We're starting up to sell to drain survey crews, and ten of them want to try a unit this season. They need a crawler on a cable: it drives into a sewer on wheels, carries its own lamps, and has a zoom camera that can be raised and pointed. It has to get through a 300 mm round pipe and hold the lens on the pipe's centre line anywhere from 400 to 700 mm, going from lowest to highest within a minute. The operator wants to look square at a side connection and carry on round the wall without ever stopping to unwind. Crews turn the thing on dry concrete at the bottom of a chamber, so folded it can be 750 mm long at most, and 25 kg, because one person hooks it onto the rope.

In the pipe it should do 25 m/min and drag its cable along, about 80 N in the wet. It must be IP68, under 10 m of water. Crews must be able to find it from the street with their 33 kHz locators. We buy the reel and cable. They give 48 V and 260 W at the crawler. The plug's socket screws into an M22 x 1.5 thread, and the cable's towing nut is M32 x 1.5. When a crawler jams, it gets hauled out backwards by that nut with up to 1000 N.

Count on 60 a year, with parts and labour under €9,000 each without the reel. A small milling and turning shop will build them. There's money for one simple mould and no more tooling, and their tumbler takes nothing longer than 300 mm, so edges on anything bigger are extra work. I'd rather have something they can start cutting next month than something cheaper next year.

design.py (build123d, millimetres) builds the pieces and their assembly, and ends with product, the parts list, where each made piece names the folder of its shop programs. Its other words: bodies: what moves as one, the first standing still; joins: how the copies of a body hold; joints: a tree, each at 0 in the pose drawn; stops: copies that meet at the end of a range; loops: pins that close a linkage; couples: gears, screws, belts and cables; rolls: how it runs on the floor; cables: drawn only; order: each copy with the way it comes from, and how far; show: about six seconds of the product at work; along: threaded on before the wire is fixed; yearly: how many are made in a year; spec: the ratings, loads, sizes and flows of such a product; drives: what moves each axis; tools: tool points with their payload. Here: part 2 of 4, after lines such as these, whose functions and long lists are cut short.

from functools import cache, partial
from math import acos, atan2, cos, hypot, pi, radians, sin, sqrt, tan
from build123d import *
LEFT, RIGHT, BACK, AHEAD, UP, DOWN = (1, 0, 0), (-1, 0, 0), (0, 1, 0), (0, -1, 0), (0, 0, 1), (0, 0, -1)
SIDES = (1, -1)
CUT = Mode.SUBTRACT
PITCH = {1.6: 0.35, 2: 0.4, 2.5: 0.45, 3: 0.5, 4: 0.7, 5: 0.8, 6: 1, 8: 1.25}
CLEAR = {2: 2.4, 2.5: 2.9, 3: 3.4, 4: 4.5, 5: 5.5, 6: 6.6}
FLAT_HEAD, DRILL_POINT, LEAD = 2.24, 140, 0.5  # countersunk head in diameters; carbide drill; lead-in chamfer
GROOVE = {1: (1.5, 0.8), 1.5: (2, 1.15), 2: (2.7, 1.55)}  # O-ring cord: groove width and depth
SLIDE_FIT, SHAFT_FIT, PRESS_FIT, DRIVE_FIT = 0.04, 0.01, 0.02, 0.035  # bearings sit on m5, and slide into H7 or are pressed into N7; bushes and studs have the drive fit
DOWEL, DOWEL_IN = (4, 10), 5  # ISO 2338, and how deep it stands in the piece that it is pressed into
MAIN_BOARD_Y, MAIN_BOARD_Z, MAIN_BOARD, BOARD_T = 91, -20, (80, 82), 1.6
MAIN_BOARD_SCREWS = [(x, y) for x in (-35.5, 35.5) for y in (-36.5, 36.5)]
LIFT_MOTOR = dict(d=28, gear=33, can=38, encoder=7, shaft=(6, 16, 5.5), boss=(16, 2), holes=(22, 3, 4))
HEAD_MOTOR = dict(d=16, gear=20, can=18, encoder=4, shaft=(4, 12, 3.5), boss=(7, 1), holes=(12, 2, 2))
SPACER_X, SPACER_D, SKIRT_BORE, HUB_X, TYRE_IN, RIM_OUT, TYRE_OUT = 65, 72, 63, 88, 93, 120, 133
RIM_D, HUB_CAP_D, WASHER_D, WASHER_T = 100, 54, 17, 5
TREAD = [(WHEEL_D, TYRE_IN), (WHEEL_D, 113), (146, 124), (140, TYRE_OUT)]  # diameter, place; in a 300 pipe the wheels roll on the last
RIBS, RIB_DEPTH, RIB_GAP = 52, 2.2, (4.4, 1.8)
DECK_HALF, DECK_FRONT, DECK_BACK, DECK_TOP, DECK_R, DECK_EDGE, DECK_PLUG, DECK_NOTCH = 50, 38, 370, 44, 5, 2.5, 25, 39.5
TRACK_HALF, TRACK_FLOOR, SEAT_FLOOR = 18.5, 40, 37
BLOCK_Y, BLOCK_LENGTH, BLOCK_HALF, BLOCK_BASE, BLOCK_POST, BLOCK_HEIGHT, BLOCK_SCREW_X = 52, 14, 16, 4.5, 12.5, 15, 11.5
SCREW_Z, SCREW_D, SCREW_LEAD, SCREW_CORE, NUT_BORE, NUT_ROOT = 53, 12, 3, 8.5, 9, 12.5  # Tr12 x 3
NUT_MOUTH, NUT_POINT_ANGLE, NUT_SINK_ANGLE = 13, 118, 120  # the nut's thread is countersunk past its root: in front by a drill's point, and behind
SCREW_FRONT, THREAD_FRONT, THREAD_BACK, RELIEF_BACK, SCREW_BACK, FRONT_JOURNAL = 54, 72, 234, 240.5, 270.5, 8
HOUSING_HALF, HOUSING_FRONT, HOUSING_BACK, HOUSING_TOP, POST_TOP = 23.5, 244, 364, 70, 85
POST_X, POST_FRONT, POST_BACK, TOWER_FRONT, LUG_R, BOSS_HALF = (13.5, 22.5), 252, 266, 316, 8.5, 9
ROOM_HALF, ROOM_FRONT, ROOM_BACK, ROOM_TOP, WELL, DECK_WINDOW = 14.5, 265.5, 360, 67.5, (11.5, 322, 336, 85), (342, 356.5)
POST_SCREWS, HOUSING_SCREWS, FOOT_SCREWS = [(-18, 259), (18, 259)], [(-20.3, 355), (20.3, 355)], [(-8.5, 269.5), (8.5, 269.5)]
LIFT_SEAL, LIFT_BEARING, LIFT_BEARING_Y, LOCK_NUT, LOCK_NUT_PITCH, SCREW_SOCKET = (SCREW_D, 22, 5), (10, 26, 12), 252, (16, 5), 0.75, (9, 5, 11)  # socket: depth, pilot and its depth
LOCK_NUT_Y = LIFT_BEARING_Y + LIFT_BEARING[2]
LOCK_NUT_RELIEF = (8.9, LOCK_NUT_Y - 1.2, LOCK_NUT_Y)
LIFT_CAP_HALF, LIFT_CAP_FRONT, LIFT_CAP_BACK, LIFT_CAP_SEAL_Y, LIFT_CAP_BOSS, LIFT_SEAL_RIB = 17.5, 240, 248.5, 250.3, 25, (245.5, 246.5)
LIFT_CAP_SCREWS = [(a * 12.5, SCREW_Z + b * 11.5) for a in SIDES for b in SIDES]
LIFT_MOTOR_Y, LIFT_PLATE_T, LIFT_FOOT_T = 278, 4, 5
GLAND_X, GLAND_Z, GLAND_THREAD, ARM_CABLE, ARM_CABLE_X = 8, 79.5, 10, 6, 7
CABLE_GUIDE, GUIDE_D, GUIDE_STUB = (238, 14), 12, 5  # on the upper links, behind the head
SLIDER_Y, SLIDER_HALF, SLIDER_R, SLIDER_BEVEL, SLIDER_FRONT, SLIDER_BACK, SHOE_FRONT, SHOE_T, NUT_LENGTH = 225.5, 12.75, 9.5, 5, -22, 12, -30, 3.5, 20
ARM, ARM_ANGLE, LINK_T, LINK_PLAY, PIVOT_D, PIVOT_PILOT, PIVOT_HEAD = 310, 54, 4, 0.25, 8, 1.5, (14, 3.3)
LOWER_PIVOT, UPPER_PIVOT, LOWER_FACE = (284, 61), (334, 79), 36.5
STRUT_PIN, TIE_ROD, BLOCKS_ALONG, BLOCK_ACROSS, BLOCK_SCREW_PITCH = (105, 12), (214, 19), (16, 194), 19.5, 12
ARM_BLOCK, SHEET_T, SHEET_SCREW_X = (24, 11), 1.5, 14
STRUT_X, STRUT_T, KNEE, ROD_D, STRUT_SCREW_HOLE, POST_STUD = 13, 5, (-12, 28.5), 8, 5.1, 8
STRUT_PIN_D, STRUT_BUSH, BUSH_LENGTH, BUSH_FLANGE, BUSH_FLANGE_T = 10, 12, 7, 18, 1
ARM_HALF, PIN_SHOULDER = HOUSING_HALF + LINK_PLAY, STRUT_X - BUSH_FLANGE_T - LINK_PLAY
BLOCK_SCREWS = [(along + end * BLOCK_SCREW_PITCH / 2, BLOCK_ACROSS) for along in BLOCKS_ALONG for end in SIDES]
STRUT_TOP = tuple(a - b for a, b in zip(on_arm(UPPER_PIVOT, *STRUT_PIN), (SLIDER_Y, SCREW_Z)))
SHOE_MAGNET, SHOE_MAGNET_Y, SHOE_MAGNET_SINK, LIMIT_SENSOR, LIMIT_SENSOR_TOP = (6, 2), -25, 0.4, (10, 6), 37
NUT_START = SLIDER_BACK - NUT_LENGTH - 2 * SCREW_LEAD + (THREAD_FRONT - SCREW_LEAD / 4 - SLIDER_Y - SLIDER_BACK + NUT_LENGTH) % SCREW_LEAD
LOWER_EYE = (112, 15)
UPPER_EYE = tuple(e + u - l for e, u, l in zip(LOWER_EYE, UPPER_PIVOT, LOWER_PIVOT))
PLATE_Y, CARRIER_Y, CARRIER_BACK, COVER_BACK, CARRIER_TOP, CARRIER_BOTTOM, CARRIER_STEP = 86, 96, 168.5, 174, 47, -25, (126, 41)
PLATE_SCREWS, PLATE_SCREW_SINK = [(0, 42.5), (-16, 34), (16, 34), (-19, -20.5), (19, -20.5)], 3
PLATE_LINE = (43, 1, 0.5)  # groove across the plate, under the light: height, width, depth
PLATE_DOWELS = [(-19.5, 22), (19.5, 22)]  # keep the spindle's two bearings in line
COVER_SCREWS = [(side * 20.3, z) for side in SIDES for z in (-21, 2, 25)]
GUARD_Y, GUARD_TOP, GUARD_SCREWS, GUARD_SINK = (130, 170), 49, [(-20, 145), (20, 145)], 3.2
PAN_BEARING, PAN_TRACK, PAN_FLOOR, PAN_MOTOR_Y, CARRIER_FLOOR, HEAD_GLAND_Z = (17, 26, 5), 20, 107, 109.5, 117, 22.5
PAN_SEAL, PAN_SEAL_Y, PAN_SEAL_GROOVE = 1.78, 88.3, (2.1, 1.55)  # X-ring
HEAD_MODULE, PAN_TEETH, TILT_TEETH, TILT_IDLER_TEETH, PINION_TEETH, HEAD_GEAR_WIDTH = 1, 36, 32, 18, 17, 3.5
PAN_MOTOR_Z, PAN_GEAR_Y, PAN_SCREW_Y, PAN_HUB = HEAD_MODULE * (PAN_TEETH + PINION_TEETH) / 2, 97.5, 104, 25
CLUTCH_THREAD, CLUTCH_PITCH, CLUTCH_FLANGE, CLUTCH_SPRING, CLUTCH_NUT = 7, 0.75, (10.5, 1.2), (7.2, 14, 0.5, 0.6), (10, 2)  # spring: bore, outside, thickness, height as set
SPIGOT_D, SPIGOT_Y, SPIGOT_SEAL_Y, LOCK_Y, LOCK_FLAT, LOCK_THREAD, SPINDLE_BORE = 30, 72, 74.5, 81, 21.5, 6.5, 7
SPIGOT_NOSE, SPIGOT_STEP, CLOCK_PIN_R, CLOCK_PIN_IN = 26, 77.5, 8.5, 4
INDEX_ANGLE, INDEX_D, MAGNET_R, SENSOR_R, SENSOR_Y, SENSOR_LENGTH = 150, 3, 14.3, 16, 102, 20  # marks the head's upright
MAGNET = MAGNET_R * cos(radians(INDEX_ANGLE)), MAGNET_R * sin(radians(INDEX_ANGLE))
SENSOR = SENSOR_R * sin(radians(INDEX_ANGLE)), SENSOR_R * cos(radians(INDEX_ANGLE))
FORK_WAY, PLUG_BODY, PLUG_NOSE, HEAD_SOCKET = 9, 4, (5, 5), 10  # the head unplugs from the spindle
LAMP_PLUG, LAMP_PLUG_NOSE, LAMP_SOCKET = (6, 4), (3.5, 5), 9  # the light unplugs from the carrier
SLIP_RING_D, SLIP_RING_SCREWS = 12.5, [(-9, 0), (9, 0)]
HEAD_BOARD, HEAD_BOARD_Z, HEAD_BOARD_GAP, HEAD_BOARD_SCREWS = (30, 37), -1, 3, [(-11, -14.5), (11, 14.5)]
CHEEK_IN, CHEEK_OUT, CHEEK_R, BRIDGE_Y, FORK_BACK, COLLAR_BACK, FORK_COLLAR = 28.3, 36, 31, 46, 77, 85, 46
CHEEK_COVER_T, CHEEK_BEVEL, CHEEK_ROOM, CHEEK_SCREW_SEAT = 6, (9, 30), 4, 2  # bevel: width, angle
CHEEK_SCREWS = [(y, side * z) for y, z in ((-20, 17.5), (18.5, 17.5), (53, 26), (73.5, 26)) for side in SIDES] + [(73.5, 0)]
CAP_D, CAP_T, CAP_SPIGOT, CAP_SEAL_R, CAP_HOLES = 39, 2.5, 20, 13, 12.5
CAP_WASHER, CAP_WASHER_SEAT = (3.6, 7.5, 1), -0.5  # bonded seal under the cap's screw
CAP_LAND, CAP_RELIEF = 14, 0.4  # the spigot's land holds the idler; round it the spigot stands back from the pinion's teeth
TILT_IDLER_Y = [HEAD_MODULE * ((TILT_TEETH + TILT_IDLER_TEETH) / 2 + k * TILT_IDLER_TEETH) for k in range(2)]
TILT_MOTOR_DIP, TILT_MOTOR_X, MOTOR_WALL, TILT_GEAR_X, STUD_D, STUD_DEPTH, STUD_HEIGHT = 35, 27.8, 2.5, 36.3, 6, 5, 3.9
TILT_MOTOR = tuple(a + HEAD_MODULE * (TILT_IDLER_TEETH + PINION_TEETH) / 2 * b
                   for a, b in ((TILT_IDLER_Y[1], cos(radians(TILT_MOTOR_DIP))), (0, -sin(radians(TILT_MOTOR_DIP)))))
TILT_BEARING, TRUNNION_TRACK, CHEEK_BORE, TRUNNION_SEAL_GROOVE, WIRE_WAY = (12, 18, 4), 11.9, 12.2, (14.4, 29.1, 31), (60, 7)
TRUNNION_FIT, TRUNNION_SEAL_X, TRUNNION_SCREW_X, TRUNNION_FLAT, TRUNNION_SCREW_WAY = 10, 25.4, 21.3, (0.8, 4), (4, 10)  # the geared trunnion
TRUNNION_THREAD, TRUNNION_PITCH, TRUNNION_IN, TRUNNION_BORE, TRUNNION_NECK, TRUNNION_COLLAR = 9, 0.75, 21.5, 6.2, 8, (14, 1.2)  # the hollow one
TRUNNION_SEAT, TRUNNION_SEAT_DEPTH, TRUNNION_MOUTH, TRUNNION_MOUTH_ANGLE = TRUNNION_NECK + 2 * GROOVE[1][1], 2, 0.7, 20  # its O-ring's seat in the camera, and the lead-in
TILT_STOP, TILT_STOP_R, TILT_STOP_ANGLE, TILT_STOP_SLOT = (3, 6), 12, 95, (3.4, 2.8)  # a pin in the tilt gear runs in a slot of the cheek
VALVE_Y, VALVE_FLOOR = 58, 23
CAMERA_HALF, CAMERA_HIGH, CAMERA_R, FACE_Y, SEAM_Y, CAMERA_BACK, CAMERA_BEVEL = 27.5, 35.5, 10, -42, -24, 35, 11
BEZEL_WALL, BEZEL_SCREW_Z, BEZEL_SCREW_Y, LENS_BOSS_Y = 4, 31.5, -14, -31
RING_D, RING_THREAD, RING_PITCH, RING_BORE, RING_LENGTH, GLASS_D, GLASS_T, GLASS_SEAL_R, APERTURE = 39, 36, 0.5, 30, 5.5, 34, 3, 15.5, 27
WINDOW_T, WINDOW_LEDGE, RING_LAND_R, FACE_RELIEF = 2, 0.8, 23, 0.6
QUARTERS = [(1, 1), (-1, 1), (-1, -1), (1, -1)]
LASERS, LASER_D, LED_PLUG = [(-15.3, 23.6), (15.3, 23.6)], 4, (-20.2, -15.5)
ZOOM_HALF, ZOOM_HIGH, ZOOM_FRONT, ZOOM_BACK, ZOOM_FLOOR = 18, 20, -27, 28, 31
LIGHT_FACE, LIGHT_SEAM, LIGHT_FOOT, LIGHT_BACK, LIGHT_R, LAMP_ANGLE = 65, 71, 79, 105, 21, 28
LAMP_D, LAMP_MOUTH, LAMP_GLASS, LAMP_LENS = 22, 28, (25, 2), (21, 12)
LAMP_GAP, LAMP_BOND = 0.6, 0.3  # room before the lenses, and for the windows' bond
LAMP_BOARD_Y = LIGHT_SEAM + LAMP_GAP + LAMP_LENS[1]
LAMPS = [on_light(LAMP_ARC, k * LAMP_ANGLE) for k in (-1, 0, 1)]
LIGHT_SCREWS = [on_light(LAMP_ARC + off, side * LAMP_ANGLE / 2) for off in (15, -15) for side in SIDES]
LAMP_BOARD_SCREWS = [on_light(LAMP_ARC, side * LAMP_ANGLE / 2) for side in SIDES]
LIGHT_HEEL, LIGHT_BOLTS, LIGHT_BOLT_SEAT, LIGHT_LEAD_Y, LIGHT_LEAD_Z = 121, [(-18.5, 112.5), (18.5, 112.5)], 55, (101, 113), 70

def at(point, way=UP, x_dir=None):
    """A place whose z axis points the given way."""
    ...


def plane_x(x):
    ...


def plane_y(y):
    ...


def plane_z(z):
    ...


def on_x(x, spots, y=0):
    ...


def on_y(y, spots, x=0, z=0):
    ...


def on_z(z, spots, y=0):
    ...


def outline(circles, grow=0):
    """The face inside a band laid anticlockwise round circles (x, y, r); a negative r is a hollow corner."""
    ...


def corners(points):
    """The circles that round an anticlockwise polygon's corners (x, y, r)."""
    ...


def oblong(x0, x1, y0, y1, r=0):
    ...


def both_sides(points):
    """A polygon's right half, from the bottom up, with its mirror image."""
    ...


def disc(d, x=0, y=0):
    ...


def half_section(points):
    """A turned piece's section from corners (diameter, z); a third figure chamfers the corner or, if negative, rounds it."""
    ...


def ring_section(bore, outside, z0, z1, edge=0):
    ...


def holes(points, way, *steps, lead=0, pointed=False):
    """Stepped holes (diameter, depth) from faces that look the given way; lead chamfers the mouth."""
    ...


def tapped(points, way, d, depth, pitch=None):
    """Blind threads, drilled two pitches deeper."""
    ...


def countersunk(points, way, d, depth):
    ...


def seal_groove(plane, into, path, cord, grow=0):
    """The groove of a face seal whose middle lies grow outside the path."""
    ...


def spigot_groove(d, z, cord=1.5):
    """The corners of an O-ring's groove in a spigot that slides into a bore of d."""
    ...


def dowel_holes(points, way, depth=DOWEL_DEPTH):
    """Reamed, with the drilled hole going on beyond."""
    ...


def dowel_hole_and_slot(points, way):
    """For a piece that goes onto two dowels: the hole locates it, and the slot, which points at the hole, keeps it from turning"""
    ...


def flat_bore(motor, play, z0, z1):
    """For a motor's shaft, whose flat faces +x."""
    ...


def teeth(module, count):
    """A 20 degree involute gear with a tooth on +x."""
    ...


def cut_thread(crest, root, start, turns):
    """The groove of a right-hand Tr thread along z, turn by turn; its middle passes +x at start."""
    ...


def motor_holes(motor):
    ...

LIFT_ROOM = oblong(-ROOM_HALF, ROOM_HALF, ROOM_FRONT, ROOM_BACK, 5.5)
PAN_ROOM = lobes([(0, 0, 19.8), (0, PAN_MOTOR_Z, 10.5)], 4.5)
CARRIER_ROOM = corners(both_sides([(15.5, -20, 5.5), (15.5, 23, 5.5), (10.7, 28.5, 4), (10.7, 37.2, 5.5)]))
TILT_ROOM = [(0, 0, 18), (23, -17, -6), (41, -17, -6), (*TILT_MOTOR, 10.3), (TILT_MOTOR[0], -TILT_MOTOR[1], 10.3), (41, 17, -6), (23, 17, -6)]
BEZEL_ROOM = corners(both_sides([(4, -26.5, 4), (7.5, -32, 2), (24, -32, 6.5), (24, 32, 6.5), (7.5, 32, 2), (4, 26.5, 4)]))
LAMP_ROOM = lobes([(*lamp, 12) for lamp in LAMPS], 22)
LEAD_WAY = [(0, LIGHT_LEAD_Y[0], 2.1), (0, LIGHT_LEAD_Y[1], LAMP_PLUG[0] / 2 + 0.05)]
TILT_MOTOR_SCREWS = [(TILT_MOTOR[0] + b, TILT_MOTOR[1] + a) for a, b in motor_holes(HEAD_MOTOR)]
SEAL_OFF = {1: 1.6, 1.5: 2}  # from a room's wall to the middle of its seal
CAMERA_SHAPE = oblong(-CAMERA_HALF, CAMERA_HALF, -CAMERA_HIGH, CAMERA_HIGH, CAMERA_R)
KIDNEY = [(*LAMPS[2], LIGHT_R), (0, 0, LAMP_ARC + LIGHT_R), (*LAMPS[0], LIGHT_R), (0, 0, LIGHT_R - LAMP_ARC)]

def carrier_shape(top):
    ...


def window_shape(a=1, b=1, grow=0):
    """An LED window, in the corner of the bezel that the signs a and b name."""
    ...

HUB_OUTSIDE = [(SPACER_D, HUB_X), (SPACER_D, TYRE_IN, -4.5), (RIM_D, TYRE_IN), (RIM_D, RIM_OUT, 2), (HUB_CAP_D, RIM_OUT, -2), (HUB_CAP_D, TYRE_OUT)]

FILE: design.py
def make_tyre():
    with BuildPart() as tyre:
        revolve(half_section([(RIM_D, TYRE_IN), *TREAD, *HUB_OUTSIDE[:2:-1]]), Axis.Z)
        # grooves cross the tread and run out down the shoulder
        stations = [(d / 2, z + off, depth) for (d, z), off, depth in zip(TREAD, (-0.5, 0, 0, 0.5), (RIB_DEPTH, RIB_DEPTH, 1.2 * RIB_DEPTH, 0.4))]
        mouth, floor = RIB_GAP[0] / 2 + 0.5, RIB_GAP[1] / 2
        groove = Solid.make_loft([Wire.make_polygon([(r - depth, -floor, z), (r + 1, -mouth, z), (r + 1, mouth, z), (r - depth, floor, z)]) for r, z, depth in stations], ruled=True)
        with PolarLocations(0, RIBS):
            add(groove, mode=CUT)
    return tyre.part


def make_wheel_washer():
    with BuildPart() as washer:
        revolve(ring_section(0, WASHER_D - 0.1, -WASHER_T, 0), Axis.Z)
        countersunk([(0, 0, 0)], UP, 6, WASHER_T)
    return washer.part


# ================================================================ lift
def pivot_seats(points, way):
    """A pilot for the pivot sleeve, and the thread of its screw."""
    holes(points, way, (PIVOT_D, PIVOT_PILOT), (5, PIVOT_PILOT + 7.9), (5 - PITCH[5], PIVOT_PILOT + 9.2), pointed=True)


def make_lift_housing():
    y, z = UPPER_PIVOT
    with BuildPart() as housing:
        side_view = corners([(HOUSING_FRONT, SEAT_FLOOR, 0), (HOUSING_BACK, SEAT_FLOOR, 0), (HOUSING_BACK, HOUSING_TOP, 0), (y + LUG_R, HOUSING_TOP, 0), (y + LUG_R, z + LUG_R, LUG_R), (TOWER_FRONT, z + LUG_R, 0), (TOWER_FRONT, HOUSING_TOP, 0), (HOUSING_FRONT, HOUSING_TOP, 0)])
        extrude(plane_x(-HOUSING_HALF) * outline(side_view), 2 * HOUSING_HALF, LEFT)
        extrude(plane_z(SEAT_FLOOR) * outline(oblong(-HOUSING_HALF, HOUSING_HALF, HOUSING_FRONT, HOUSING_BACK, 3.5)), z + LUG_R, UP, mode=Mode.INTERSECT)
        for side in SIDES:  # posts; the cables lie between them when the lift is folded
            extrude(plane_z(HOUSING_TOP) * outline(oblong(*sorted(side * x for x in POST_X), POST_FRONT, POST_BACK, 3)), POST_TOP - HOUSING_TOP, UP)
        boss = outline(oblong(LOWER_PIVOT[0] - BOSS_HALF, LOWER_PIVOT[0] + BOSS_HALF, LOWER_PIVOT[1] - BOSS_HALF, LOWER_PIVOT[1] + BOSS_HALF - 1, 1))
        extrude(plane_x(-LOWER_FACE) * boss, 2 * LOWER_FACE, LEFT)
        for side in SIDES:
            pivot_seats([(side * LOWER_FACE, *LOWER_PIVOT), (side * HOUSING_HALF, *UPPER_PIVOT)], (side, 0, 0))
        # motor room, seats of the thrust bearing and its cap, and cable well
        extrude(plane_z(SEAT_FLOOR) * outline(LIFT_ROOM), ROOM_TOP - SEAT_FLOOR, UP, mode=CUT)
        extrude(plane_z(SEAT_FLOOR) * outline(oblong(-LIFT_CAP_HALF, LIFT_CAP_HALF, HOUSING_FRONT, LIFT_CAP_BACK)), HOUSING_TOP - SEAT_FLOOR, UP, mode=CUT)
        holes([(0, LIFT_CAP_BACK, SCREW_Z)], AHEAD, (LIFT_BEARING[1], LOCK_NUT_Y - LIFT_CAP_BACK), (22, ROOM_FRONT - LIFT_CAP_BACK + 2), lead=LEAD)
        tapped(on_y(LIFT_CAP_BACK, LIFT_CAP_SCREWS), AHEAD, 3, 8.3)
        half, y0, y1, roof = WELL
        extrude(plane_z(ROOM_TOP) * outline(oblong(-half, half, y0, y1, 5.5)), roof - ROOM_TOP, UP, mode=CUT)
        tapped([(side * GLAND_X, TOWER_FRONT, GLAND_Z) for side in SIDES], AHEAD, GLAND_THREAD, 7, 1)
        holes(on_z(POST_TOP, POST_SCREWS), UP, (CLEAR[4], POST_TOP - SEAT_FLOOR))
        holes(on_z(HOUSING_TOP, HOUSING_SCREWS), UP, (CLEAR[3], HOUSING_TOP - SEAT_FLOOR))
    return housing.part


def make_lift_cap():
    """Holds the lead screw's two seals back to back on its rib, clamps the thrust bearing and takes the lift's pull into the housing; its boss stops the slider"""
    spigot, seal_d, (outside, inside) = LIFT_BEARING[1] - SLIDE_FIT, LIFT_SEAL[1], LIFT_SEAL_RIB
    with BuildPart() as cap:
        extrude(plane_y(HOUSING_FRONT) * outline(oblong(0.1 - LIFT_CAP_HALF, LIFT_CAP_HALF - 0.1, SEAT_FLOOR + 0.1, HOUSING_TOP)), LIFT_CAP_BACK - HOUSING_FRONT, BACK)
        section = half_section([(0, LIFT_CAP_BACK), (spigot, LIFT_CAP_BACK), *spigot_groove(LIFT_BEARING[1], LIFT_CAP_SEAL_Y, 1), (spigot, LIFT_BEARING_Y), (0, LIFT_BEARING_Y)])
        revolve(at((0, 0, SCREW_Z), BACK) * section, Axis((0, 0, SCREW_Z), BACK))
        extrude(plane_y(LIFT_CAP_FRONT) * disc(LIFT_CAP_BOSS, 0, SCREW_Z), HOUSING_FRONT - LIFT_CAP_FRONT, BACK)
        holes([(0, LIFT_CAP_FRONT, SCREW_Z)], AHEAD, (seal_d, outside - LIFT_CAP_FRONT), (SCREW_D + 4, LIFT_BEARING_Y - LIFT_CAP_FRONT), lead=LEAD)
        holes([(0, LIFT_BEARING_Y, SCREW_Z)], BACK, (seal_d, LIFT_BEARING_Y - inside), lead=LEAD)
        countersunk(on_y(HOUSING_FRONT, LIFT_CAP_SCREWS), AHEAD, 3, LIFT_CAP_BACK - HOUSING_FRONT)
    return cap.part


def make_lift_bracket():
    """Carries the lift motor. The walls and roof of the housing's room locate it, and the deck's screws hold it; origin in the middle of the motor's face"""
    half, floor = ROOM_HALF - 0.05, SEAT_FLOOR - SCREW_Z
    with BuildPart() as bracket:
        extrude(plane_y(0) * outline(oblong(-half, half, floor, half)), LIFT_PLATE_T, AHEAD)
        foot = corners(both_sides([(half, ROOM_FRONT + 0.05 - LIFT_MOTOR_Y, 5.5), (half, 0, 0)]))
        extrude(plane_z(floor) * outline(foot), LIFT_FOOT_T, UP)
        holes([(0, 0, 0)], BACK, (LIFT_MOTOR["boss"][0] + 0.1, LIFT_PLATE_T), lead=0.3)
        holes(on_y(0, motor_holes(LIFT_MOTOR)), BACK, (CLEAR[3], LIFT_PLATE_T))
        holes(on_z(floor, FOOT_SCREWS, -LIFT_MOTOR_Y), DOWN, (3, LIFT_FOOT_T))
    return bracket.part


def make_lead_screw(threaded=True, stock=0):
    """Hardened over its thread and seal track, so that the struts' full pull doesn't bend it. The thrust bearing lies between its shoulder and a nut, M10 x 0.75; the motor's shaft floats in its rear end.
    z runs backward from the front end; stock is left a side for grinding."""
    first, last, track, shoulder, neck, thread_start, end = (y - SCREW_FRONT for y in (THREAD_FRONT, THREAD_BACK, RELIEF_BACK, LIFT_BEARING_Y, *LOCK_NUT_RELIEF[1:], SCREW_BACK))
    journal, crest, relief, seat, (socket, *pilot) = FRONT_JOURNAL - SLIDE_FIT, SCREW_D + 2 * stock, SCREW_CORE - 0.3, LIFT_BEARING[0], SCREW_SOCKET
    with BuildPart() as screw:
        revolve(half_section([(0, 0), (journal, 0, LEAD), (journal, first), (crest, first, 1.5 + stock), (crest, last), (relief, last), (relief, track), (crest, track), (crest, shoulder, 0.3 + stock),
                              (seat, shoulder), (seat, neck), (LOCK_NUT_RELIEF[0], neck), (LOCK_NUT_RELIEF[0], thread_start), (seat, thread_start), (seat, end, LEAD), (0, end)]), Axis.Z)
        holes([(0, 0, end)], UP, pilot, pointed=True)
        flat_bore(LIFT_MOTOR, 0.08, end - socket, end)
        if threaded:
            cut_thread(SCREW_D, SCREW_CORE, first - SCREW_LEAD / 2, round((last - first) / SCREW_LEAD) + 1)
    return screw.part


def make_front_block():
    """The lead screw's front bearing; origin under the middle of its front face."""
    with BuildPart() as block:
        post = BLOCK_POST / 2
        extrude(plane_y(0) * outline(corners(both_sides([(BLOCK_HALF, 0, 0), (BLOCK_HALF, BLOCK_BASE, 0), (post, BLOCK_BASE, 0), (post, BLOCK_HEIGHT, 1.5)]))), BLOCK_LENGTH, BACK)
        holes([(0, BLOCK_LENGTH, SCREW_Z - DECK_TOP)], BACK, (FRONT_JOURNAL, BLOCK_LENGTH), lead=0.3)
        holes([(side * BLOCK_SCREW_X, BLOCK_LENGTH / 2, BLOCK_BASE) for side in SIDES], UP, (CLEAR[4], BLOCK_BASE))
    return block.part


def make_slider(threaded=True):
    """The lead screw's nut, with a shoe in the deck's track and a trunnion for each strut; z runs backward along the screw, y is down."""
    shoe_half, floor, trunnion = TRACK_HALF - 0.1, SCREW_Z - TRACK_FLOOR - 0.05, STRUT_X + STRUT_T + LINK_PLAY
    with BuildPart() as slider:
        end_view = both_sides([(SLIDER_HALF - SLIDER_BEVEL, -SLIDER_R, 0), (SLIDER_HALF, SLIDER_BEVEL - SLIDER_R, 0), (SLIDER_HALF, floor, 0)])
        extrude(plane_z(SLIDER_FRONT) * outline(end_view), SLIDER_BACK - SLIDER_FRONT, UP)
        extrude(plane_y(floor) * outline(oblong(-shoe_half, shoe_half, SHOE_FRONT, SLIDER_BACK, 4)), SHOE_T, AHEAD)
        extrude(plane_x(-trunnion) * disc(PIVOT_D - SLIDE_FIT - 0.02), 2 * trunnion, LEFT)
        for side in SIDES:
            tapped([(side * trunnion, 0, 0)], (side, 0, 0), 3, 6.8)
        holes([(0, floor, SHOE_MAGNET_Y)], BACK, (SHOE_MAGNET[0] + 0.1, SHOE_MAGNET[1] + SHOE_MAGNET_SINK))
        nut_front, (point, sink) = SLIDER_BACK - NUT_LENGTH, [(NUT_MOUTH - NUT_BORE) / 2 / tan(radians(angle / 2)) for angle in (NUT_POINT_ANGLE, NUT_SINK_ANGLE)]
        revolve(half_section([(0, SLIDER_FRONT), (NUT_MOUTH + 2 * LEAD, SLIDER_FRONT), (NUT_MOUTH, SLIDER_FRONT + LEAD), (NUT_MOUTH, nut_front), (NUT_BORE, nut_front + point),
                              (NUT_BORE, SLIDER_BACK - sink), (NUT_MOUTH, SLIDER_BACK), (0, SLIDER_BACK)]), Axis.Z, mode=CUT)
        if threaded:
            cut_thread(NUT_BORE, NUT_ROOT, NUT_START, NUT_LENGTH // SCREW_LEAD + 4)
    return slider.part


def make_strut():
    """Cranked, to pass over the slider when the lift is folded; origin on its trunnion."""
    with BuildPart() as strut:
        extrude(outline([(0, 0, 8.5), (24.5, 20, -15), (*STRUT_TOP, 9), (*KNEE, 5.5), (-16.5, -4.5, 3)]), STRUT_T, UP)
        holes([(0, 0, STRUT_T)], UP, (PIVOT_D, STRUT_T))
        holes([(*STRUT_TOP, STRUT_T)], UP, (STRUT_BUSH, STRUT_T))
        holes(on_z(STRUT_T, [KNEE]), UP, (CLEAR[4], STRUT_T))
    return strut.part


def make_upper_link():
    with BuildPart() as link:
        extrude(outline([(0, 0, 8), (228, 12, 20), (262, -32, -30), (ARM, 0, 8), (212, 6.5, 20), (10, 20.5, 6)]), LINK_T, UP)
        holes(on_z(LINK_T, [(0, 0), (ARM, 0)]), UP, (PIVOT_D, LINK_T))
        holes(on_z(LINK_T, [STRUT_PIN]), UP, (STRUT_SCREW_HOLE, LINK_T))
        holes(on_z(LINK_T, [TIE_ROD]), UP, (CLEAR[4], LINK_T))
        holes(on_z(LINK_T, BLOCK_SCREWS), UP, (CLEAR[3], LINK_T))
        holes(on_z(LINK_T, [CABLE_GUIDE]), UP, (GUIDE_STUB, LINK_T))
    return link.part


def make_lower_link():
    with BuildPart() as link:
        extrude(outline([(0, 0, 8), (262, -61, -60), (ARM, 0, 8), (272, 6, 14), (60, 4, 10)]), LINK_T, UP)
        holes(on_z(LINK_T, [(0, 0), (ARM, 0)]), UP, (PIVOT_D, LINK_T))
    return link.part


def make_pivot_sleeve():
    """A link turns on it; its screw clamps it in the pilot. z = 0 under its head."""
    (head, head_t), shank = PIVOT_HEAD, LINK_T + 2 * LINK_PLAY + PIVOT_PILOT
    with BuildPart() as sleeve:
        revolve(half_section([(0, -shank), (PIVOT_D - SLIDE_FIT, -shank, 0.3), (PIVOT_D - SLIDE_FIT, 0), (head, 0), (head, head_t, 0.6), (0, head_t)]), Axis.Z)
        countersunk([(0, 0, head_t)], UP, 5, head_t + shank)
    return sleeve.part


def make_pivot_post():
    """Sets a lower link off from the carrier; M6 into its side."""
    length = LOWER_FACE - HOUSING_HALF
    with BuildPart() as post:
        revolve(half_section([(0, -POST_STUD), (6, -POST_STUD, 0.6), (6, -1.5), (4.6, -1.5), (4.6, 0), (13, 0), (13, length, 0.3), (0, length)]), Axis.Z)
        pivot_seats([(0, 0, length)], UP)
        for side in SIDES:  # flats for a spanner
            extrude(plane_z(2) * outline(oblong(*sorted((side * 5.5, side * 8)), -7, 7)), 6, UP, mode=CUT)
    return post.part


def make_rod(half, d, thread, journals=None):
    """A cross rod with a thread in each end."""
    middle = [(d, -journals), (STRUT_BUSH, -journals), (STRUT_BUSH, journals), (d, journals)] if journals else []
    with BuildPart() as rod:
        revolve(half_section([(0, -half), (d, -half, 0.3), *middle, (d, half, 0.3), (0, half)]), Axis.Z)
        for side in SIDES:
            tapped([(0, 0, side * half)], (0, 0, side), thread, 2 * thread + 1.3)
    return rod.part


def make_strut_pin():
    return make_rod(ARM_HALF, STRUT_PIN_D - SLIDE_FIT, 5, PIN_SHOULDER)


def make_tie_rod():
    return make_rod(ARM_HALF, ROD_D, 4)


def make_knee_rod():
    return make_rod(STRUT_X, ROD_D, 4)


def make_arm_block():
    """Ties the upper links and carries the sheet; x along the arm, y toward its back."""
    length, thick = ARM_BLOCK
    with BuildPart() as block:
        Box(length, thick, 2 * ARM_HALF)
        for side in SIDES:
            tapped([(end * BLOCK_SCREW_PITCH / 2, 0, side * ARM_HALF) for end in SIDES], (0, 0, side), 3, 9)
        tapped([(0, thick / 2, side * SHEET_SCREW_X) for side in SIDES], BACK, 3, 7.5)
    return block.part


def make_cable_guide():
    """Both cables slide in it: it keeps them off the lead screw and clear of the knee rod when the lift is folded. x along the arm"""
    stub, end = GUIDE_STUB + 0.08, ARM_HALF + LINK_T
    with BuildPart() as guide:
        revolve(half_section([(0, -end), (stub, -end, LEAD), (stub, -ARM_HALF), (GUIDE_D, -ARM_HALF), (GUIDE_D, ARM_HALF), (stub, ARM_HALF), (stub, end, LEAD), (0, end)]), Axis.Z)
        holes([(GUIDE_D / 2, 0, side * ARM_CABLE_X) for side in SIDES], LEFT, (ARM_CABLE + 0.5, GUIDE_D))
    return guide.part


def make_arm_sheet():
    """Shields the cables; x along the arm."""
    with BuildPart() as sheet:
        extrude(outline(oblong(BLOCKS_ALONG[0] - ARM_BLOCK[0] / 2, BLOCKS_ALONG[1] + ARM_BLOCK[0] / 2, -HOUSING_HALF, HOUSING_HALF, 2)), SHEET_T, UP)
        holes([(along, side * SHEET_SCREW_X, SHEET_T) for along in BLOCKS_ALONG for side in SIDES], UP, (CLEAR[3], SHEET_T))
    return sheet.part


# ================================================================ carrier and head rotation
def make_carrier():
    with BuildPart() as carrier:
        extrude(plane_y(CARRIER_Y) * carrier_shape(CARRIER_TOP), CARRIER_BACK - CARRIER_Y, BACK)
        extrude(plane_x(-HOUSING_HALF) * outline(oblong(CARRIER_STEP[0], CARRIER_BACK, CARRIER_STEP[1], CARRIER_TOP)), 2 * HOUSING_HALF, LEFT, mode=CUT)
        for side in SIDES:
            pivot_seats([(side * HOUSING_HALF, *UPPER_EYE)], (side, 0, 0))
            tapped([(side * HOUSING_HALF, *LOWER_EYE)], (side, 0, 0), 6, POST_STUD + 1)
        tapped(on_z(CARRIER_TOP, LIGHT_BOLTS), UP, 4, 9.1)
        tapped(on_z(CARRIER_STEP[1], GUARD_SCREWS), UP, 3, 8.8)
        # rotation gear and its bearing
        extrude(plane_y(CARRIER_Y) * outline(PAN_ROOM), PAN_FLOOR - CARRIER_Y, BACK, mode=CUT)
        seal_groove(plane_y(CARRIER_Y), BACK, PAN_ROOM, 1, SEAL_OFF[1])
        holes([(0, PAN_FLOOR, 0)], AHEAD, (PAN_BEARING[1], PAN_BEARING[2]), (23, PAN_BEARING[2] + 1), (SLIP_RING_D + 0.1, CARRIER_FLOOR - PAN_FLOOR), lead=LEAD)
        holes([(0, PAN_FLOOR, PAN_MOTOR_Z)], AHEAD, (HEAD_MOTOR["boss"][0] + 0.1, MOTOR_WALL))
        holes(on_y(PAN_FLOOR, motor_holes(HEAD_MOTOR), z=PAN_MOTOR_Z), AHEAD, (CLEAR[2], MOTOR_WALL))
        holes(on_y(PAN_FLOOR, [SENSOR]), AHEAD, (INDEX_D + 0.1, CARRIER_FLOOR - PAN_FLOOR))
        tapped(on_y(CARRIER_Y, PLATE_SCREWS), AHEAD, 2.5, 6.7)
        dowel_holes(on_y(CARRIER_Y, PLATE_DOWELS), AHEAD)
        # room for motor, slip ring and board
        extrude(plane_y(CARRIER_FLOOR) * outline(CARRIER_ROOM), CARRIER_BACK - CARRIER_FLOOR, BACK, mode=CUT)
        holes([(0, CARRIER_FLOOR, PAN_MOTOR_Z)], BACK, (21, CARRIER_FLOOR - PAN_MOTOR_Y))
        holes(on_y(PAN_FLOOR + PAN_BEARING[2] + 1, SLIP_RING_SCREWS), AHEAD, (2, CARRIER_FLOOR - PAN_FLOOR - PAN_BEARING[2] - 1))
        seal_groove(plane_y(CARRIER_BACK), AHEAD, CARRIER_ROOM, 1, SEAL_OFF[1])
        tapped(on_y(CARRIER_BACK, COVER_SCREWS), BACK, 2.5, 5.7)
        holes([(0, LIGHT_LEAD_Y[1], CARRIER_TOP)], UP, (LAMP_PLUG[0] + 0.1, CARRIER_TOP - PAN_MOTOR_Z - 8))
    return carrier.part


def make_carrier_plate():
    (line_z, line_width, line_depth), (seal_width, seal_depth) = PLATE_LINE, PAN_SEAL_GROOVE
    with BuildPart() as plate:
        extrude(plane_y(PLATE_Y) * carrier_shape(CARRIER_TOP), CARRIER_Y - PLATE_Y, BACK)
        extrude(plane_y(PLATE_Y) * outline(oblong(-HOUSING_HALF, HOUSING_HALF, line_z - line_width / 2, line_z + line_width / 2)), line_depth, BACK, mode=CUT)
        holes(on_y(PLATE_Y, PLATE_SCREWS), AHEAD, (5, PLATE_SCREW_SINK), (CLEAR[2.5], CARRIER_Y - PLATE_Y))
        # the spindle's front bearing, and a closed groove for its seal, which holds both ways
        holes([(0, CARRIER_Y, 0)], BACK, (PAN_BEARING[1] - PRESS_FIT, PAN_BEARING[2]), (23, PAN_BEARING[2] + 0.4), (PAN_TRACK + 0.3, CARRIER_Y - PLATE_Y), lead=LEAD)
        extrude(plane_y(PAN_SEAL_Y - seal_width / 2) * disc(PAN_TRACK + 2 * seal_depth), seal_width, BACK, mode=CUT)
        dowel_hole_and_slot(on_y(CARRIER_Y, PLATE_DOWELS), BACK)
    return plate.part


def make_carrier_cover():
    """Closes the carrier's back; carries the glands and the head board"""
    with BuildPart() as cover:
        extrude(plane_y(CARRIER_BACK) * carrier_shape(CARRIER_STEP[1]), COVER_BACK - CARRIER_BACK, BACK)
        for x, z in HEAD_BOARD_SCREWS:
            extrude(plane_y(CARRIER_BACK) * disc(5, x, z + HEAD_BOARD_Z), HEAD_BOARD_GAP, AHEAD)
        tapped(on_y(CARRIER_BACK - HEAD_BOARD_GAP, HEAD_BOARD_SCREWS, z=HEAD_BOARD_Z), AHEAD, 2, 5.1)
        countersunk(on_y(COVER_BACK, COVER_SCREWS), BACK, 2.5, COVER_BACK - CARRIER_BACK)
        holes([(side * GLAND_X, COVER_BACK, HEAD_GLAND_Z) for side in SIDES], BACK, (GLAND_THREAD, COVER_BACK - CARRIER_BACK))
    return cover.part


def make_top_guard():
    """Rubs along the pipe's crown in place of the carrier."""
    with BuildPart() as guard:
        extrude(plane_z(CARRIER_STEP[1]) * outline(oblong(-HOUSING_HALF, HOUSING_HALF, *GUARD_Y, 3)), GUARD_TOP - CARRIER_STEP[1], UP)
        for x, y in GUARD_SCREWS:  # each head lies in a notch that is open to the side
            extrude(plane_z(GUARD_TOP) * outline([(x, y, 3.2), (1.5 * x, y, 3.2)]), GUARD_SINK, DOWN, mode=CUT)
        holes(on_z(GUARD_TOP, GUARD_SCREWS), UP, (CLEAR[3], GUARD_TOP - CARRIER_STEP[1]))
    return guard.part


def make_spindle(stock=0):
    """Hollow, for the slip ring's wires, and hardened under its seal. The fork seals on its narrow nose, so that the O-ring passes no screw hole, and a dowel clocks the fork before the plug meets its socket.
    z is the head's y; stock is left a side for grinding"""
    nose, spigot, shoulder, end = SPIGOT_NOSE - SLIDE_FIT, SPIGOT_D - SLIDE_FIT, CARRIER_Y - PAN_BEARING[2], PAN_FLOOR + PAN_BEARING[2]
    track, seat = PAN_TRACK + 2 * stock, PAN_BEARING[0] + SHAFT_FIT + 2 * stock
    with BuildPart() as spindle:
        revolve(half_section([(SPINDLE_BORE, SPIGOT_Y), (nose, SPIGOT_Y, LEAD), *spigot_groove(SPIGOT_NOSE, SPIGOT_SEAL_Y), (nose, SPIGOT_STEP), (spigot, SPIGOT_STEP, LEAD), (spigot, COLLAR_BACK),
                              (track, COLLAR_BACK), (track, shoulder, LEAD + stock), (seat, shoulder), (seat, end, LEAD + stock), (SPINDLE_BORE, end)]), Axis.Z)
        for side in SIDES:
            tapped([(side * SPIGOT_D / 2, 0, LOCK_Y)], (side, 0, 0), 3, LOCK_THREAD)
        dowel_holes([(0, CLOCK_PIN_R, SPIGOT_Y)], DOWN, CLOCK_PIN_IN)
        extrude(plane_x(PAN_BEARING[0] / 2 - 0.8) * outline(oblong(-6, 6, PAN_SCREW_Y - 2.2, PAN_SCREW_Y + 2.2)), 2, LEFT, mode=CUT)  # flat for the gear's screw
    return spindle.part


def make_pan_gear():
    """Fills the room between the spindle's bearings; z is the head's y"""
    with BuildPart() as gear:
        extrude(plane_z(PAN_GEAR_Y) * teeth(HEAD_MODULE, PAN_TEETH), HEAD_GEAR_WIDTH, UP)
        revolve(half_section([(PAN_BEARING[0], CARRIER_Y), (21, CARRIER_Y), (21, PAN_GEAR_Y), (PAN_HUB, PAN_GEAR_Y), (PAN_HUB, PAN_FLOOR - LEAD), (21, PAN_FLOOR - LEAD), (21, PAN_FLOOR), (PAN_BEARING[0], PAN_FLOOR)]), Axis.Z)
        holes([(0, 0, PAN_FLOOR)], UP, (PAN_BEARING[0], PAN_FLOOR - CARRIER_Y), lead=0.3)
        holes([(PAN_HUB / 2, 0, PAN_SCREW_Y)], LEFT, (3, 6))
        holes([(*MAGNET, PAN_GEAR_Y)], DOWN, (INDEX_D + 0.1, HEAD_GEAR_WIDTH))
    return gear.part

def make_pinion():
    """For both head motors. A disc spring holds it against its hub's flange, and is set so that it slips at 0.4 N m, before the gearhead is harmed"""
    with BuildPart() as pinion:
        extrude(teeth(HEAD_MODULE, PINION_TEETH), HEAD_GEAR_WIDTH, UP)
        holes([(0, 0, HEAD_GEAR_WIDTH)], UP, (CLUTCH_FLANGE[0] + 0.5, CLUTCH_FLANGE[1]), (CLUTCH_THREAD + 0.1, HEAD_GEAR_WIDTH))
    return pinion.part


def make_clutch_hub():
    """Its bore has the motor shaft's flat; M7 x 0.75 for the nut that sets the spring. z = 0 under the pinion"""
    flange, face = CLUTCH_FLANGE[0], HEAD_GEAR_WIDTH - CLUTCH_FLANGE[1]
    with BuildPart() as hub:
        revolve(half_section([(0, -HEAD_GEAR_WIDTH), (CLUTCH_THREAD, -HEAD_GEAR_WIDTH, LEAD), (CLUTCH_THREAD, face), (flange, face), (flange, HEAD_GEAR_WIDTH), (0, HEAD_GEAR_WIDTH)]), Axis.Z)
        flat_bore(HEAD_MOTOR, 0.02, -HEAD_GEAR_WIDTH, HEAD_GEAR_WIDTH)
    return hub.part


# ================================================================ fork and tilt
def make_fork():
    with BuildPart() as fork:
        extrude(plane_x(-CHEEK_OUT) * outline([(0, 0, CHEEK_R), (FORK_BACK, -CHEEK_R, 0), (FORK_BACK, CHEEK_R, 0)]), 2 * CHEEK_OUT, LEFT)
        extrude(plane_z(-CHEEK_R) * outline(oblong(-CHEEK_IN, CHEEK_IN, -2 * CHEEK_R, BRIDGE_Y, 5.5)), 2 * CHEEK_R, UP, mode=CUT)
        # head joint: a socket for the spindle, locked by two screws
        with BuildSketch(plane_y(FORK_BACK)):
            Circle(FORK_COLLAR / 2)
            Rectangle(FORK_COLLAR, 2 * LOCK_FLAT, mode=Mode.INTERSECT)
        extrude(amount=COLLAR_BACK - FORK_BACK, dir=BACK)
        step = SPIGOT_STEP - 0.2
        holes([(0, COLLAR_BACK, 0)], BACK, (SPIGOT_D, COLLAR_BACK - step), lead=LEAD)
        holes([(0, step, 0)], BACK, (SPIGOT_NOSE, step - SPIGOT_Y), (FORK_WAY, step - WIRE_WAY[0] + 2), lead=0.8, pointed=True)
        holes([(CLOCK_PIN_R, SPIGOT_Y, 0)], BACK, (DOWEL[0] + 0.1, DOWEL[1] - CLOCK_PIN_IN + 0.5), pointed=True)
        (bearing_d, bearing_t), (groove_d, groove_in, groove_out) = TILT_BEARING[1:], TRUNNION_SEAL_GROOVE
        for side in SIDES:
            way = (side, 0, 0)
            holes([(0, LOCK_Y, side * LOCK_FLAT)], (0, 0, side), (CLEAR[3], LOCK_FLAT - SPIGOT_D / 2 + 1))
            holes([(side * CHEEK_OUT, 0, 0)], way, (bearing_d, bearing_t), (bearing_d - 2.5, bearing_t + 0.2), (CHEEK_BORE, CHEEK_OUT - CHEEK_IN), lead=0.3)
            extrude(plane_x(side * groove_in) * disc(groove_d), groove_out - groove_in, way, mode=CUT)
            holes([(side * CHEEK_OUT, y, 0) for y in TILT_IDLER_Y[side < 0:]], way, (STUD_D, STUD_DEPTH), (STUD_D - 0.2, STUD_DEPTH + 0.6), lead=0.3)
            tapped(on_x(side * CHEEK_OUT, CHEEK_SCREWS), way, 2.5, 4.7)
            seal_groove(plane_x(side * CHEEK_OUT), (-side, 0, 0), TILT_ROOM, 1, SEAL_OFF[1])
        with BuildSketch(plane_x(CHEEK_OUT)):  # for the tilt's stop pin
            SlotArc(Edge.make_circle(TILT_STOP_R, start_angle=180 - TILT_STOP_ANGLE, end_angle=180 + TILT_STOP_ANGLE), TILT_STOP_SLOT[0])
        extrude(amount=-TILT_STOP_SLOT[1], mode=CUT)
        # the tilt motor goes in from the right and drives on the left; the wires take the right cheek
        holes([(-CHEEK_OUT, *TILT_MOTOR)], RIGHT, (HEAD_MOTOR["d"] + 1, CHEEK_OUT + TILT_MOTOR_X))
        holes([(CHEEK_OUT, *TILT_MOTOR)], LEFT, (HEAD_MOTOR["d"] + 1, CHEEK_OUT - TILT_MOTOR_X - MOTOR_WALL), (HEAD_MOTOR["boss"][0] + 0.1, CHEEK_OUT - TILT_MOTOR_X))
        holes([(TILT_MOTOR_X + MOTOR_WALL, *spot) for spot in TILT_MOTOR_SCREWS], LEFT, (CLEAR[2], MOTOR_WALL))
        holes([(-CHEEK_OUT, *WIRE_WAY)], RIGHT, (FORK_WAY, CHEEK_OUT + 5), pointed=True)
        holes([(0, VALVE_Y, CHEEK_R)], UP, (14, CHEEK_R - VALVE_FLOOR), (5, CHEEK_R - VALVE_FLOOR + 7), (5 - PITCH[5], CHEEK_R - WIRE_WAY[1]))
    return fork.part


def make_cheek_cover():
    """x runs back along the fork, z outward from the cheek."""
    width, angle = CHEEK_BEVEL
    rim = CHEEK_COVER_T - width * tan(radians(angle))
    with BuildPart() as cover:
        revolve(half_section([(0, 0), (2 * CHEEK_R, 0), (2 * CHEEK_R, rim), (2 * (CHEEK_R - width), CHEEK_COVER_T), (0, CHEEK_COVER_T)]).rotate(Axis.Z, 90), Axis.Z, 180)
        extrude(plane_x(0) * outline(both_sides([(CHEEK_R, 0, 0), (CHEEK_R, rim, 0), (CHEEK_R - width, CHEEK_COVER_T, 0)])), FORK_BACK, LEFT)
        extrude(outline(TILT_ROOM), CHEEK_ROOM, UP, mode=CUT)
        holes([(TILT_IDLER_Y[1], 0, CHEEK_COVER_T)], UP, (CAP_SPIGOT, CHEEK_COVER_T - CHEEK_ROOM), lead=0.3)
        seal_groove(plane_z(CHEEK_COVER_T), DOWN, [(TILT_IDLER_Y[1], 0, CAP_SEAL_R)], 1)
        holes(on_z(CHEEK_COVER_T, CHEEK_SCREWS), UP, (5, CHEEK_COVER_T - CHEEK_SCREW_SEAT), (CLEAR[2.5], CHEEK_COVER_T))
    return cover.part


def make_cheek_cap():
    """Closes the port through which the tilt gears are greased (on the right, the wires are laid), and seats on the stud that takes its screw; z = 0 on the cover."""
    spigot = CHEEK_COVER_T - STUD_HEIGHT
    with BuildPart() as cap:
        revolve(half_section([(0, -spigot), (CAP_LAND, -spigot), (CAP_LAND + 2 * CAP_RELIEF, CAP_RELIEF - spigot), (CAP_SPIGOT - 0.1, CAP_RELIEF - spigot, 0.3), (CAP_SPIGOT - 0.1, 0),
                              (CAP_D, 0), (CAP_D, CAP_T, 1), (0, CAP_T)]), Axis.Z)
        holes([(0, 0, CAP_T)], UP, (CAP_WASHER[1] + 0.2, CAP_T - CAP_WASHER_SEAT), (CLEAR[3], CAP_T + spigot))
        holes([(side * CAP_HOLES, 0, CAP_T) for side in SIDES], UP, (3.2, 1.2))
    return cap.part


def make_idler_stud():
    """Knurled, and pressed into a cheek; the rear one also takes the cap's screw"""
    with BuildPart() as stud:
        revolve(half_section([(3, -STUD_DEPTH), (STUD_D + DRIVE_FIT, -STUD_DEPTH, 0.3), (STUD_D + DRIVE_FIT, 0), (STUD_D - SLIDE_FIT, 0.2), (STUD_D - SLIDE_FIT, STUD_HEIGHT, 0.3), (3, STUD_HEIGHT)]), Axis.Z)
    return stud.part


def make_tilt_idler():
    with BuildPart() as gear:
        extrude(teeth(HEAD_MODULE, TILT_IDLER_TEETH), HEAD_GEAR_WIDTH, UP)
        holes([(0, 0, HEAD_GEAR_WIDTH)], UP, (STUD_D, HEAD_GEAR_WIDTH), lead=0.3)
    return gear.part


def trunnion_journal():
    """From the camera's side outward: the track of the cheek's seal, and the slightly larger seat of the bearing."""
    seat, bearing_x = TILT_BEARING[0] + SHAFT_FIT, CHEEK_OUT - TILT_BEARING[2]
    return [(TRUNNION_TRACK, CAMERA_HALF, 0.4), (TRUNNION_TRACK, bearing_x - 0.4), (seat, bearing_x), (seat, CHEEK_OUT), (TRUNNION_COLLAR[0], CHEEK_OUT)]


def make_tilt_gear():
    """The left trunnion: it slides into the camera on an O-ring, and a set screw on its flat holds it. z is the distance from the middle"""
    fit, inner_end, end, (flat_depth, flat_width) = TRUNNION_FIT - SLIDE_FIT, ZOOM_HALF + 0.3, TILT_GEAR_X + HEAD_GEAR_WIDTH, TRUNNION_FLAT
    with BuildPart() as trunnion:
        revolve(half_section([(0, inner_end), (fit, inner_end, LEAD), *spigot_groove(TRUNNION_FIT, TRUNNION_SEAL_X, 1), (fit, CAMERA_HALF), *trunnion_journal(), (TRUNNION_COLLAR[0], end), (0, end)]), Axis.Z)
        extrude(plane_z(TILT_GEAR_X) * teeth(HEAD_MODULE, TILT_TEETH), HEAD_GEAR_WIDTH, UP)
        extrude(plane_x(flat_depth - TRUNNION_FIT / 2) * outline(oblong(-fit, fit, TRUNNION_SCREW_X - flat_width / 2, TRUNNION_SCREW_X + flat_width / 2)), 2 * flat_depth, RIGHT, mode=CUT)
        holes([(-TILT_STOP_R, 0, end)], UP, (TILT_STOP[0], HEAD_GEAR_WIDTH))
    return trunnion.part


def make_hollow_trunnion():
    """The right trunnion: M9 x 0.75 into the camera, with an O-ring in its neck, which a land keeps behind the seat's lead-in; the leads' plugs pass its bore. z is the distance from the middle"""
    (collar, collar_t), neck, land = TRUNNION_COLLAR, CAMERA_HALF - TRUNNION_SEAT_DEPTH, TRUNNION_SEAT - 0.2
    with BuildPart() as trunnion:
        revolve(half_section([(TRUNNION_BORE, TRUNNION_IN), (TRUNNION_THREAD, TRUNNION_IN, LEAD), (TRUNNION_THREAD, neck), (TRUNNION_NECK, neck), (TRUNNION_NECK, neck + GROOVE[1][0]),
                              (land, neck + GROOVE[1][0]), (land, CAMERA_HALF), *trunnion_journal(), (collar, CHEEK_OUT + collar_t), (TRUNNION_BORE, CHEEK_OUT + collar_t, LEAD)]), Axis.Z)
        for side in SIDES:  # flats for a spanner
            extrude(plane_z(CHEEK_OUT) * outline(oblong(*sorted((side * (collar - 1) / 2, side * collar)), -collar, collar)), collar_t, UP, mode=CUT)
    return trunnion.part


# ================================================================ camera
def make_camera_housing():
    with BuildPart() as housing:
        extrude(plane_y(SEAM_Y) * outline(CAMERA_SHAPE), CAMERA_BACK - SEAM_Y, BACK)
        for side in SIDES:
            bevel = [(CAMERA_BACK - CAMERA_BEVEL, side * CAMERA_HIGH), (CAMERA_BACK, side * CAMERA_HIGH), (CAMERA_BACK, side * (CAMERA_HIGH - CAMERA_BEVEL))]
            extrude(plane_x(-CAMERA_HALF) * Face(Wire.make_polygon(bevel)), 2 * CAMERA_HALF, LEFT, mode=CUT)
            # the bezel's screws lie in channels
            extrude(plane_y(BEZEL_SCREW_Y) * outline([(0, side * BEZEL_SCREW_Z, 5.5), (0, side * 2 * CAMERA_HIGH, 5.5)]), CAMERA_BACK - BEZEL_SCREW_Y, BACK, mode=CUT)
            holes([(0, SEAM_Y, side * BEZEL_SCREW_Z)], AHEAD, (CLEAR[3], BEZEL_SCREW_Y - SEAM_Y))
        # seats of the trunnions; the left one's set screw is reached under the bezel
        holes([(CAMERA_HALF, 0, 0)], LEFT, (TRUNNION_FIT, CAMERA_HALF - ZOOM_HALF), lead=0.3)
        holes([(TRUNNION_SCREW_X, SEAM_Y, 0)], AHEAD, TRUNNION_SCREW_WAY, (3, -SEAM_Y))
        holes([(-CAMERA_HALF, 0, 0)], RIGHT, (TRUNNION_SEAT, TRUNNION_SEAT_DEPTH), (TRUNNION_THREAD, CAMERA_HALF - ZOOM_HALF))
        cheek = housing.faces().sort_by(Axis.X)[0]
        chamfer(cheek.inner_wires()[0].edges(), TRUNNION_MOUTH * tan(radians(TRUNNION_MOUTH_ANGLE)), TRUNNION_MOUTH, reference=cheek)
        # pocket for the zoom block, with a way for the wires down its right side
        extrude(plane_y(SEAM_Y) * outline(oblong(-ZOOM_HALF, ZOOM_HALF, -ZOOM_HIGH, ZOOM_HIGH, 6.4), 0.1), ZOOM_FLOOR - SEAM_Y, BACK, mode=CUT)
        extrude(plane_y(SEAM_Y) * disc(13, 6.5 - TRUNNION_IN), ZOOM_FLOOR - SEAM_Y, BACK, mode=CUT)
        seal_groove(plane_y(SEAM_Y), BACK, BEZEL_ROOM, 1, SEAL_OFF[1])
    return housing.part


def make_bezel():
    wall_y, glass_y = FACE_Y + BEZEL_WALL, FACE_Y + RING_LENGTH + GLASS_T
    with BuildPart() as bezel:
        extrude(plane_y(FACE_Y) * outline(CAMERA_SHAPE), SEAM_Y - FACE_Y, BACK)
        chamfer(bezel.edges().group_by(Axis.Y)[0], 1.5)
        extrude(plane_y(wall_y) * outline(BEZEL_ROOM), SEAM_Y - wall_y, BACK, mode=CUT)
        extrude(plane_y(wall_y) * disc(RING_THREAD + 4), LENS_BOSS_Y - wall_y, BACK)
        holes([(0, FACE_Y, 0)], AHEAD, (RING_D + 0.2, 1), (RING_THREAD, RING_LENGTH + 1.4), (RING_THREAD - RING_PITCH, glass_y - FACE_Y), (APERTURE, LENS_BOSS_Y - FACE_Y))  # M36 x 0.5
        seal_groove(plane_y(glass_y), BACK, [(0, 0, GLASS_SEAL_R)], 1)
        for a, b in QUARTERS:
            extrude(plane_y(FACE_Y) * window_shape(a, b), WINDOW_T, BACK, mode=CUT)
            extrude(plane_y(FACE_Y) * window_shape(a, b, -WINDOW_LEDGE), BEZEL_WALL, BACK, mode=CUT)
        for side in SIDES:  # reliefs between the windows
            extrude(plane_y(FACE_Y) * outline(oblong(-4, 4, *sorted((side * (RING_LAND_R + 0.5), side * (CAMERA_HIGH - 2.5))), 3)), FACE_RELIEF, BACK, mode=CUT)
            extrude(plane_y(FACE_Y) * outline(oblong(*sorted((side * RING_LAND_R, side * 2 * CAMERA_HALF)), -11, 11, 3)), FACE_RELIEF, BACK, mode=CUT)
            tapped([(0, SEAM_Y, side * BEZEL_SCREW_Z)], BACK, 3, 7.3)
    return bezel.part


def make_lens_ring():
    """Clamps the lens window on its O-ring; M36 x 0.5, with notches for a key. z = 0 on the glass."""
    with BuildPart() as ring:
        revolve(half_section([(RING_BORE, 0), (RING_THREAD, 0, LEAD), (RING_THREAD, RING_LENGTH - 1.6), (RING_THREAD - 1.4, RING_LENGTH - 1.6), (RING_THREAD - 1.4, RING_LENGTH - 0.8), (RING_D, RING_LENGTH - 0.8), (RING_D, RING_LENGTH + 0.8, 0.3), (RING_BORE, RING_LENGTH + 0.8, 1.5)]), Axis.Z)
        with BuildSketch(plane_z(RING_LENGTH)):
            with PolarLocations(RING_D / 2 - 2, 6, 15):
                Rectangle(8, 4.4)
        extrude(amount=1, mode=CUT)
    return ring.part


def make_led_window():
    with BuildPart() as window:
        extrude(window_shape(grow=-0.1), WINDOW_T, UP)
    return window.part


def make_led_board():
    with BuildPart() as board:
        extrude(outline(BEZEL_ROOM, -0.3), BOARD_T, UP)
        holes([(0, 0, BOARD_T)], UP, (RING_THREAD + 4.6, BOARD_T))
        holes(on_z(BOARD_T, LASERS), UP, (LASER_D + 0.1, BOARD_T))
    return board.part


# ================================================================ light
def make_light_housing():
    floor = LAMP_BOARD_Y + BOARD_T
    with BuildPart() as housing:
        extrude(plane_y(LIGHT_SEAM) * outline(KIDNEY), LIGHT_FOOT - LIGHT_SEAM, BACK)  # this part clears the turning fork
        extrude(plane_y(LIGHT_FOOT) * outline(KIDNEY[:3]), LIGHT_BACK - LIGHT_FOOT, BACK)
        extrude(plane_y(LIGHT_SEAM) * outline(LAMP_ROOM), floor - LIGHT_SEAM, BACK, mode=CUT)
        seal_groove(plane_y(LIGHT_SEAM), BACK, LAMP_ROOM, 1, SEAL_OFF[1] + 0.3)
        tapped(on_y(LIGHT_SEAM, LIGHT_SCREWS), AHEAD, 2.5, 4.8)
        tapped(on_y(floor, LAMP_BOARD_SCREWS), AHEAD, 2.5, 5.2)
        # two bolts hold the heel; the lead goes down to a plug in the foot
        extrude(plane_y(LIGHT_BACK) * outline(oblong(-HOUSING_HALF, HOUSING_HALF, CARRIER_TOP, LIGHT_BOLT_SEAT)), LIGHT_HEEL - LIGHT_BACK, BACK)
        holes(on_z(LIGHT_BOLT_SEAT, LIGHT_BOLTS), UP, (CLEAR[4], LIGHT_BOLT_SEAT - CARRIER_TOP))
        holes([(0, floor, LIGHT_LEAD_Z)], AHEAD, (8, LIGHT_LEAD_Y[0] + 1 - floor), pointed=True)
        holes([(0, LIGHT_LEAD_Y[0], CARRIER_TOP)], DOWN, (4, LIGHT_LEAD_Z - CARRIER_TOP), pointed=True)
        extrude(plane_z(CARRIER_TOP) * outline(LEAD_WAY), LAMP_PLUG[1], UP, mode=CUT)
        seal_groove(plane_z(CARRIER_TOP), UP, LEAD_WAY, 1, SEAL_OFF[1])
    return housing.part


def make_light_face():
    thick = LIGHT_SEAM - LIGHT_FACE
    with BuildPart() as face:
        extrude(plane_y(LIGHT_FACE) * outline(KIDNEY), thick, BACK)
        fillet(face.edges().group_by(Axis.Y)[0], 3)
        holes(on_y(LIGHT_FACE, LAMPS), AHEAD, (LAMP_D, thick), lead=(LAMP_MOUTH - LAMP_D) / 2)
        holes(on_y(LIGHT_SEAM, LAMPS), BACK, (LAMP_GLASS[0] + 0.2, LAMP_GLASS[1] + LAMP_BOND))
        countersunk(on_y(LIGHT_FACE, LIGHT_SCREWS), AHEAD, 2.5, thick)
    return face.part


def make_lamp_board():
    with BuildPart() as board:
        extrude(outline(LAMP_ROOM, -0.4), BOARD_T, UP)
        holes(on_z(BOARD_T, LAMP_BOARD_SCREWS), UP, (2.7, BOARD_T))
    return board.part


# ================================================================ boards
def make_board(size, r, screws, hole):
    with BuildPart() as board:
        extrude(outline(oblong(-size[0] / 2, size[0] / 2, -size[1] / 2, size[1] / 2, r)), BOARD_T, UP)
        holes(on_z(BOARD_T, screws), UP, (hole, BOARD_T))
    return board.part


def make_main_board():
    return make_board(MAIN_BOARD, 4, MAIN_BOARD_SCREWS, 3.2)


def make_head_board():
    return make_board(HEAD_BOARD, 5, HEAD_BOARD_SCREWS, 2.2)
